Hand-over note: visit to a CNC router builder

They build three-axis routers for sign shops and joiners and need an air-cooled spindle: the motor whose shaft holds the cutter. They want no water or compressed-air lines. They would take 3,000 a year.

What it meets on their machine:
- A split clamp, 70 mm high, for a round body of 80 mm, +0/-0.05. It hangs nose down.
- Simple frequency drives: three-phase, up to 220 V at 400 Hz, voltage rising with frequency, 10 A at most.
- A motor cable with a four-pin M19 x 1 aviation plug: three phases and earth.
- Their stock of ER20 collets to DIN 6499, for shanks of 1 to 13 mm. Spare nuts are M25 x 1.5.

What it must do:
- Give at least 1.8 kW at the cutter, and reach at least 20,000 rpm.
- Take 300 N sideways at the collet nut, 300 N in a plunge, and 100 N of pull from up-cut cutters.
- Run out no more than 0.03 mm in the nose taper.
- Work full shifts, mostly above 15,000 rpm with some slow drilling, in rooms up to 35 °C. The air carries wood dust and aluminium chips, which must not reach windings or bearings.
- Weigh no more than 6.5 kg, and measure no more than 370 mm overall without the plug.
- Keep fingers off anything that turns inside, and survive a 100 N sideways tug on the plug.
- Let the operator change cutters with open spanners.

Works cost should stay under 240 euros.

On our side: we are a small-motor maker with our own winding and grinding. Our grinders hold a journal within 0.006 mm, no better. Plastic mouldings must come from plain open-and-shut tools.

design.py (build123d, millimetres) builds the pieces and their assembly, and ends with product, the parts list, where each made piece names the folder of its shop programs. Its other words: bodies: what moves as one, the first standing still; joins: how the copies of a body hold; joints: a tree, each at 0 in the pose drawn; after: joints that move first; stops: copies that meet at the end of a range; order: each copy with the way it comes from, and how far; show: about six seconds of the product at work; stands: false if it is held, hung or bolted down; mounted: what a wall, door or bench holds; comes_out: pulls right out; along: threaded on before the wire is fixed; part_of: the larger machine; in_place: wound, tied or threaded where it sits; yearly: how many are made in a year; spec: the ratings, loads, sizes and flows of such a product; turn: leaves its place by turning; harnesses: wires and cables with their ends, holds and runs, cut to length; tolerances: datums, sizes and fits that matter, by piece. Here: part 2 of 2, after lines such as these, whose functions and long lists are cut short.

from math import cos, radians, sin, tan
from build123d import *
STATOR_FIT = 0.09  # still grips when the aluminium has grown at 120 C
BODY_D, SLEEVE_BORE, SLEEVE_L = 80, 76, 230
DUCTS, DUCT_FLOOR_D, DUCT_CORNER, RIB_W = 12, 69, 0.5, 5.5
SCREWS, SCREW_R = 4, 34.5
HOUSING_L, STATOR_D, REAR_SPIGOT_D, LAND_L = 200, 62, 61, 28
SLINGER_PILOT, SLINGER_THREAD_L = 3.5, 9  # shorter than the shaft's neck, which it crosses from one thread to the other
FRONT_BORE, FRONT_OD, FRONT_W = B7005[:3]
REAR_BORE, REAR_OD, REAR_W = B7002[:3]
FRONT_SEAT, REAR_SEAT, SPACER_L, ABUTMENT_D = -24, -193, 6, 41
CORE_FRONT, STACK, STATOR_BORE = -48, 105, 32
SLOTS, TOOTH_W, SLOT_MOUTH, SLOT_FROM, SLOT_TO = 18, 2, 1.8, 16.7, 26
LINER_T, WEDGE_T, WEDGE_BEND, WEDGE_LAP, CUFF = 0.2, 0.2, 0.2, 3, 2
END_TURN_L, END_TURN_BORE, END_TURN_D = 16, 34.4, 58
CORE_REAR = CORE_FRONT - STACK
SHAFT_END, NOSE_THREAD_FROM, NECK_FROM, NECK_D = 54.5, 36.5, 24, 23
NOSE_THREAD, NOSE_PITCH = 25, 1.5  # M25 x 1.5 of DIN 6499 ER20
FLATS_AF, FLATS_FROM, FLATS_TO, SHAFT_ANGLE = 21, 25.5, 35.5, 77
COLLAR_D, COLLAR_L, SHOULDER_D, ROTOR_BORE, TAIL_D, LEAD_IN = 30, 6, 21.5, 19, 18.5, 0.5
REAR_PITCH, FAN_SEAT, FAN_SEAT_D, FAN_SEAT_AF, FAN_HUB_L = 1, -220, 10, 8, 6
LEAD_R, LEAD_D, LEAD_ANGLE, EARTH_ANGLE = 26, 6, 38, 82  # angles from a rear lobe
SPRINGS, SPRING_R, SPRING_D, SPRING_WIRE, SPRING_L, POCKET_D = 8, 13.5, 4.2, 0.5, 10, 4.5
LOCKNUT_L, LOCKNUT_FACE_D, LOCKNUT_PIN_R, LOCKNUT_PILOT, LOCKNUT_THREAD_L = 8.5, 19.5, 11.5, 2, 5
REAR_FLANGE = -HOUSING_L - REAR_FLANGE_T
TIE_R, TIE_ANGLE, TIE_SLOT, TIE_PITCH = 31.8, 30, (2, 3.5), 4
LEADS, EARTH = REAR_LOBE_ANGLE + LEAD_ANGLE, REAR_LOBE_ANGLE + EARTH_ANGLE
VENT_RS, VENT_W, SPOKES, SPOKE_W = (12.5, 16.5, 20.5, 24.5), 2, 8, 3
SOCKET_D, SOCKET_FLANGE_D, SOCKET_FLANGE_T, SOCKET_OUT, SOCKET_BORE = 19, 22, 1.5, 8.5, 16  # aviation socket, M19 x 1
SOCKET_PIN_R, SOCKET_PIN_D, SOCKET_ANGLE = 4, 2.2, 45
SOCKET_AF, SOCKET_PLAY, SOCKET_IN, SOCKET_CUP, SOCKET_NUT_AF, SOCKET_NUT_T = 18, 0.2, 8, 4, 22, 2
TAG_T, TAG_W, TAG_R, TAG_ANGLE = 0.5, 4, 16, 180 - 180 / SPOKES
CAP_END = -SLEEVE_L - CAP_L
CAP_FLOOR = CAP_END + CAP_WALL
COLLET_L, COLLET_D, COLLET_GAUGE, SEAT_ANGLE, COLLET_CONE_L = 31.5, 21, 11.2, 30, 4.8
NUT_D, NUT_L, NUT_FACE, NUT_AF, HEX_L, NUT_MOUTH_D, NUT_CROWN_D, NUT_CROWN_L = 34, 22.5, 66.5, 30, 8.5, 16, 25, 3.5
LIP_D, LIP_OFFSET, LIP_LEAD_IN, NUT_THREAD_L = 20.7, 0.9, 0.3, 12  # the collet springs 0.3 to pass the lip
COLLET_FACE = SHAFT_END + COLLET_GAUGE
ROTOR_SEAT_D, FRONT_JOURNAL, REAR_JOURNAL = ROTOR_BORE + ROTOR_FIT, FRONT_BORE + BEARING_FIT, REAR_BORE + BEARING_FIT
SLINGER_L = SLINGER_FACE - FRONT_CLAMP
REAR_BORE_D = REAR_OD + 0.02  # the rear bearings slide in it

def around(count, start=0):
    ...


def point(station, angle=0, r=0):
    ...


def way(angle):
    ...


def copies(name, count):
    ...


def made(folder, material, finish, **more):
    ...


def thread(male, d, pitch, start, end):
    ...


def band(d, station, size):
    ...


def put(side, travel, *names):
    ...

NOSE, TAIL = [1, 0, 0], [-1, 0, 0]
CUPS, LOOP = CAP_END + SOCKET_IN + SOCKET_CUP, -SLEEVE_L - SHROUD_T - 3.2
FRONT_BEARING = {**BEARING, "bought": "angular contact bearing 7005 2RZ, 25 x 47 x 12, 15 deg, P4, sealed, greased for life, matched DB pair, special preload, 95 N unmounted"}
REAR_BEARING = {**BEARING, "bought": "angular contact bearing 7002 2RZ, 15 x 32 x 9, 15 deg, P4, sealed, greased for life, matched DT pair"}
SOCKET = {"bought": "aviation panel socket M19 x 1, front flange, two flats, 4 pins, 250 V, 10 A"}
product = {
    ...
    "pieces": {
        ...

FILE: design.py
        "Slinger nut": made("slinger_nut", "steel C45", "zinc steel", threads=[thread(False, NOSE_THREAD, NOSE_PITCH, SLINGER_L - SLINGER_THREAD_L, SLINGER_L)]),
        "Rear housing": made("rear_housing", "steel C45", "zinc steel"),
        "Preload spring": made("spring", "spring steel", "steel"),
        "Thrust ring": made("thrust_ring", "bearing steel 100Cr6", "ground steel"),
        "Rear locknut": made("locknut", "steel C45", "zinc steel", threads=[thread(False, REAR_BORE, REAR_PITCH, LOCKNUT_L - LOCKNUT_THREAD_L, LOCKNUT_L)]),
        "Fan": made("fan", "PA6-GF30", "black plastic"),
        "Fan shroud": made("shroud", "PBT-GF30 V0", "black plastic"),
        "Rear cap": made("cap", "PBT-GF30 V0", "#14181f plastic"),
        "Collet nut": made("collet_nut", "alloy steel 42CrMo4", "blackened steel", threads=[thread(False, NOSE_THREAD, NOSE_PITCH, -NUT_L, NUT_THREAD_L - NUT_L)]),
        "Collet": {"bought": "collet DIN 6499-B ER20, 5 to 4 mm, hardened and ground", "material": "spring steel", "finish": "ground steel", "grams": 46},
        "Front bearing outer ring": {**FRONT_BEARING, "grams": 35},
        "Front bearing inner ring": {**FRONT_BEARING, "grams": 43},
        "Rear bearing outer ring": {**REAR_BEARING, "grams": 14},
        "Rear bearing inner ring": {**REAR_BEARING, "grams": 16},
        "Front screw": {"bought": "ISO4762 M4x12", "finish": "blackened steel"},
        "Rear screw": {"bought": "ISO4762 M3x12", "finish": "blackened steel"},
        "Cap screw": {"bought": "ISO4762 M4x55", "finish": "blackened steel"},
        "Fan screw": {"bought": "ISO7380 M4x10", "finish": "blackened steel"},
        "Earth screw": {"bought": "ISO4762 M4x8", "finish": "zinc steel"},
        "Stator pin": {"bought": "dowel pin ISO 8734, 3 x 10, hardened", "material": "bearing steel 100Cr6", "finish": "ground steel", "grams": 0.6},
        "Lock washer": {"bought": "spring lock washer M4, DIN 127 B, 4.1 x 7.6 x 0.9", "material": "zinc steel", "finish": "zinc steel", "grams": 0.2},
        "Fan washer": {"bought": "large or penny washer ISO7093 M4, 12 x 1, zinc steel", "material": "mild steel", "finish": "zinc steel", "grams": 0.8},
        "Socket shell": {**SOCKET, "material": "zinc alloy, nickel plated", "finish": "nickel", "grams": 11, "threads": [thread(True, SOCKET_D, 1, -SOCKET_IN, SOCKET_OUT)]},
        "Socket insert": {**SOCKET, "material": "phenolic", "finish": "black plastic", "grams": 2},
        "Socket pins": {**SOCKET, "material": "brass, silver plated", "finish": "nickel", "grams": 2},
        "Earth tag": {"bought": "earth solder tag for M19, 0.5 thick", "material": "brass, tinned", "finish": "nickel", "grams": 0.7},
        "Socket nut": {"bought": "panel nut M19 x 1", "material": "brass, nickel plated", "finish": "nickel", "grams": 3, "threads": [thread(False, SOCKET_D, 1, 0, SOCKET_NUT_T)]},
        "Cup sleeve": {"bought": "heat-shrink tube 3.2 / 1.6, adhesive-lined, 600 V, 7 long", "material": "polyolefin", "finish": "black plastic", "grams": 0.03},
    },
    "bodies": {
        "frame": [],
        "rotor": ["Shaft-1", "Rotor core-1", "Rotor cage-1", "Inner spacer-1", "Slinger nut-1", "Rear locknut-1", "Fan-1", "Fan washer-1", "Fan screw-1",
                  *copies("Front bearing inner ring", 2), *copies("Rear bearing inner ring", 2)],
        "nut": ["Collet nut-1", "Collet-1"],  # the collet travels with the nut, but stops turning once it is in the taper
    },
    "joins": [
        ["Stator core-1", "Ducted housing-1", "press"], ["Rotor core-1", "Shaft-1", "press"],  # shrunk on hot
        ["Stator pin-1", "Stator core-1", "press"],  # the sleeve traps it
        ["Ducted housing-1", "Sleeve-1", "glue"],  # retaining compound for 175 C; the front lobes and the cap also trap the sleeve
        ["Rotor cage-1", "Rotor core-1", "overmould"], ["Fan-1", "Shaft-1", "press"],
        *[[sleeve, "Socket pins-1", "glue"] for sleeve in copies("Cup sleeve", 4)],
        *[[screw, "Ducted housing-1", "glue"] for name in ("Front screw", "Rear screw", "Cap screw") for screw in copies(name, SCREWS)],  # thread lock
        *[[nut, "Shaft-1", "glue"] for nut in ("Slinger nut-1", "Rear locknut-1", "Fan screw-1")], ["Retainer-1", "Front housing-1", "glue"],  # thread lock
        *[[paper, other, "glue"] for paper in copies("Slot liner", SLOTS) + copies("Slot wedge", SLOTS) for other in ("Stator core-1", "Winding-1")],  # varnish
        *[[ring, "Shaft-1", "press"] for ring in copies("Front bearing inner ring", 2) + copies("Rear bearing inner ring", 2)],
        ["Collet-1", "Collet nut-1", "snap"], ["Socket insert-1", "Socket shell-1", "crimp"], ["Socket pins-1", "Socket insert-1", "press"],
    ],
    "joints": [
        # The rear outer rings and the thrust ring also slide by FLOAT on their springs
        {"name": "spin", "type": "hinge", "on": "frame", "moves": "rotor", "at": point(FRONT_SEAT), "axis": NOSE},
        # At 0 the collet just seats; the nut goes on for 4.4 mm while the collet closes by 1 mm
        {"name": "loosen", "type": "screw", "on": "rotor", "moves": "nut", "at": point(SHAFT_END), "axis": NOSE, "pitch": NOSE_PITCH,
         "range": [0, 2700], "comes_out": True},
    ],
    "stops": [{"joint": "loosen", "at": 0, "between": ["Collet-1", "Shaft-1"]}],
    "order": [
        {"put": ["Ducted housing-1"]},
        {"group": "stator", "steps": [
            {"put": ["Stator core-1"]}, put(NOSE, 110, *copies("Slot liner", SLOTS)),
            put(NOSE, 110, *copies("Slot wedge", SLOTS)), {"put": ["Winding-1"], "in_place": "wound"}]},  # the inserter draws wedges and coils in together
        put(NOSE, 180, "@stator"),
        put(way(90), 20, "Stator pin-1"),  # its hole is drilled and reamed here, through rib and stator together
        put(TAIL, SLEEVE_L, "Sleeve-1"),
        {"group": "rotor", "steps": [{"put": ["Rotor core-1"]}, put(NOSE, 130, "Rotor cage-1")]},  # cast in from that end
        {"group": "cartridge", "steps": [
            {"put": ["Shaft-1"]}, put(TAIL, 200, "@rotor"),  # the shaft's balancing step follows here, before the bearings go on
            put(NOSE, 90, "Front housing-1"),
            put(NOSE, 90, "Front bearing outer ring-1", "Front bearing inner ring-1"), put(NOSE, 80, "Inner spacer-1", "Outer spacer-1"),
            put(NOSE, 70, "Front bearing outer ring-2", "Front bearing inner ring-2"), put(NOSE, 60, "Retainer-1"), put(NOSE, 60, "Slinger nut-1")]},
        put(NOSE, 240, "@cartridge"),
        put(NOSE, 30, *copies("Front screw", SCREWS)),
        put(TAIL, 60, "Rear housing-1"),
        put(TAIL, 50, *copies("Rear screw", SCREWS)),
        put(TAIL, 60, *copies("Preload spring", SPRINGS)),
        put(TAIL, 50, "Thrust ring-1"),
        put(TAIL, 50, "Rear bearing outer ring-1", "Rear bearing inner ring-1"),
        put(TAIL, 40, "Rear bearing outer ring-2", "Rear bearing inner ring-2"),
        put(TAIL, 30, "Rear locknut-1"),
        put(TAIL, 40, "Lock washer-1"),
        put(TAIL, 40, "Earth screw-1"),
        put(TAIL, 30, "Fan-1"),
        put(TAIL, 20, "Fan washer-1"),
        put(TAIL, 20, "Fan screw-1"),
        put(TAIL, 30, "Fan shroud-1"),
        {"group": "cap", "steps": [
            {"put": ["Rear cap-1"]}, put(TAIL, 30, "Socket shell-1", "Socket insert-1", "Socket pins-1"),
            put(NOSE, 30, "Socket nut-1"), put(NOSE, 30, "Earth tag-1"), put(NOSE, 30, "Socket nut-2"),  # the nuts lock each other on the tag
            put(NOSE, 30, *copies("Cup sleeve", 4))]},
        put(TAIL, 45, "@cap"),
        put(TAIL, 70, *copies("Cap screw", SCREWS)),
        {"group": "chuck", "steps": [
            {"put": ["Collet nut-1"]},
            {"put": ["Collet-1"], "path": [[0, *way(SHAFT_ANGLE)[1:]], [-40, 0, 0]],  # hooked over the lip at a slant, then swung straight
             "turn": {"at": point(COLLET_FACE - COLLET_CONE_L, SHAFT_ANGLE, -COLLET_D / 2), "axis": way(SHAFT_ANGLE + 90), "angle": 10}}]},
        put(NOSE, 40, "@chuck"),
    ],
    "harnesses": [{
        "name": "Motor leads", "after": "Rear housing-1",  # the glue is silicone; fuse and overload trip are in the frequency drive
        "ends": {
            "coils": {"on": "Winding-1", "by": "lead", "at": point(CORE_REAR - CUFF - END_TURN_L, LEADS, LEAD_R - 2), "out": TAIL, "row": way(LEADS + 90), "pitch": 2},
            "earth": {"on": "Earth screw-1", "by": "ring M4", "at": point(REAR_FLANGE, EARTH, LEAD_R), "out": way(EARTH - 80), "row": TAIL, "after": "Earth screw-1"},
            "socket": {"on": "Socket pins-1", "by": "solder", "at": point(CUPS), "out": NOSE,
                       "pins": {str(k + 1): point(CUPS, a, SOCKET_PIN_R) for k, a in enumerate(around(4))}},
            "shell": {"on": "Earth tag-1", "by": "solder", "at": point(CAP_FLOOR + SOCKET_NUT_T + TAG_T, TAG_ANGLE, TAG_R - 1.5), "out": NOSE}},
        "holds": {
            "seal": {"by": "glue", "on": "Rear housing-1", "at": point(REAR_FLANGE + 3, LEADS, LEAD_R), "along": NOSE},
            "channel": {"at": point(FAN_SEAT - 4, LEADS, SCREW_R), "along": NOSE},
            "tie": {"tie": "Fan shroud-1", "at": point(LOOP, TIE_ANGLE, TIE_R), "along": way(TIE_ANGLE - 90), "after": "Fan shroud-1"},
            "fork": {"at": point(LOOP - 1, -100, 20), "along": way(150)}},
        "runs": [{"via": ["coils", 32, "seal", 25, "channel"], "cover": "sleeve"}, ["earth", 25, "channel"],
                 ["channel", 31, point(-SLEEVE_L, LEADS, SCREW_R - 0.5), point(LOOP - 2, LEADS - 12, TIE_R + 1), "tie"],
                 ["tie", 60, point(LOOP - 1, -10, 24), point(LOOP - 1, -55, 22), "fork"],  # a loop behind the shroud: the cap lifts 70 mm off
                 ["fork", 25, "socket"], ["fork", 34, "shell"]],
        "wires": [["U", "coils.1", "socket.1", "0.75 mm2 silicone brown", 7.6], ["V", "coils.2", "socket.2", "0.75 mm2 silicone black", 7.6],
                  ["W", "coils.3", "socket.3", "0.75 mm2 silicone grey", 7.6], ["PE", "earth.1", "socket.4", "0.75 mm2 silicone green-yellow"],
                  ["PE", "earth.1", "shell.1", "0.75 mm2 silicone green-yellow"]]}],
    "tolerances": {
        "Sleeve": {"features": [band(BODY_D, -SLEEVE_L / 2, [-0.05, 0])]},
        "Ducted housing": {"features": [band(STATOR_D, CORE_FRONT, "JS7")]},
        "Stator core": {"features": [band(STATOR_D + STATOR_FIT, STACK / 2, "js5")]},
        "Shaft": {"datums": [[FRONT_JOURNAL / 2, 0, FRONT_SEAT + FRONT_W], [COLLAR_D / 2 - 1, 0, FRONT_SEAT]],
                  "features": [band(d, station, [-0.006, 0]) for d, station in ((FRONT_JOURNAL, FRONT_SEAT + FRONT_W), (REAR_JOURNAL, REAR_SEAT - REAR_W))]},
        "Rear housing": {"features": [band(REAR_BORE_D, REAR_SEAT - REAR_W, [-0.011, 0])]}},
    "spec": {
        "volts": 220, "watts": 2200, "grams": 5600, "size": [None, BODY_D, BODY_D],
        "mates": [["Shaft-1", "ER20 chuck"], ["Collet-1", "ER20 collet"], ["Collet nut-1", "ER20 nut"]],
        "loads": [{"joint": "spin", "newton_metres": 0.87}, {"on": "Collet nut-1", "newtons": 300, "way": [0, 1, 0]}, {"on": "Collet nut-1", "newtons": 300, "way": TAIL},
                  {"on": "Collet nut-1", "newtons": 100, "way": NOSE}, {"on": "Socket shell-1", "newtons": 100, "way": [0, 1, 0]}],
        "flows": [{"of": "air", "bar": 0.01, "in": point(CAP_END + 1, 22, VENT_RS[2]), "out": point(-1, 45, (DUCT_FLOOR_D + SLEEVE_BORE) / 4)}]},
    "show": [{"move": {"loosen": 1440}, "seconds": 1.2}, {"move": {"loosen": 0}, "seconds": 1.2}, {"move": {"spin": 2160}, "seconds": 3.6, "steady": True}],
}
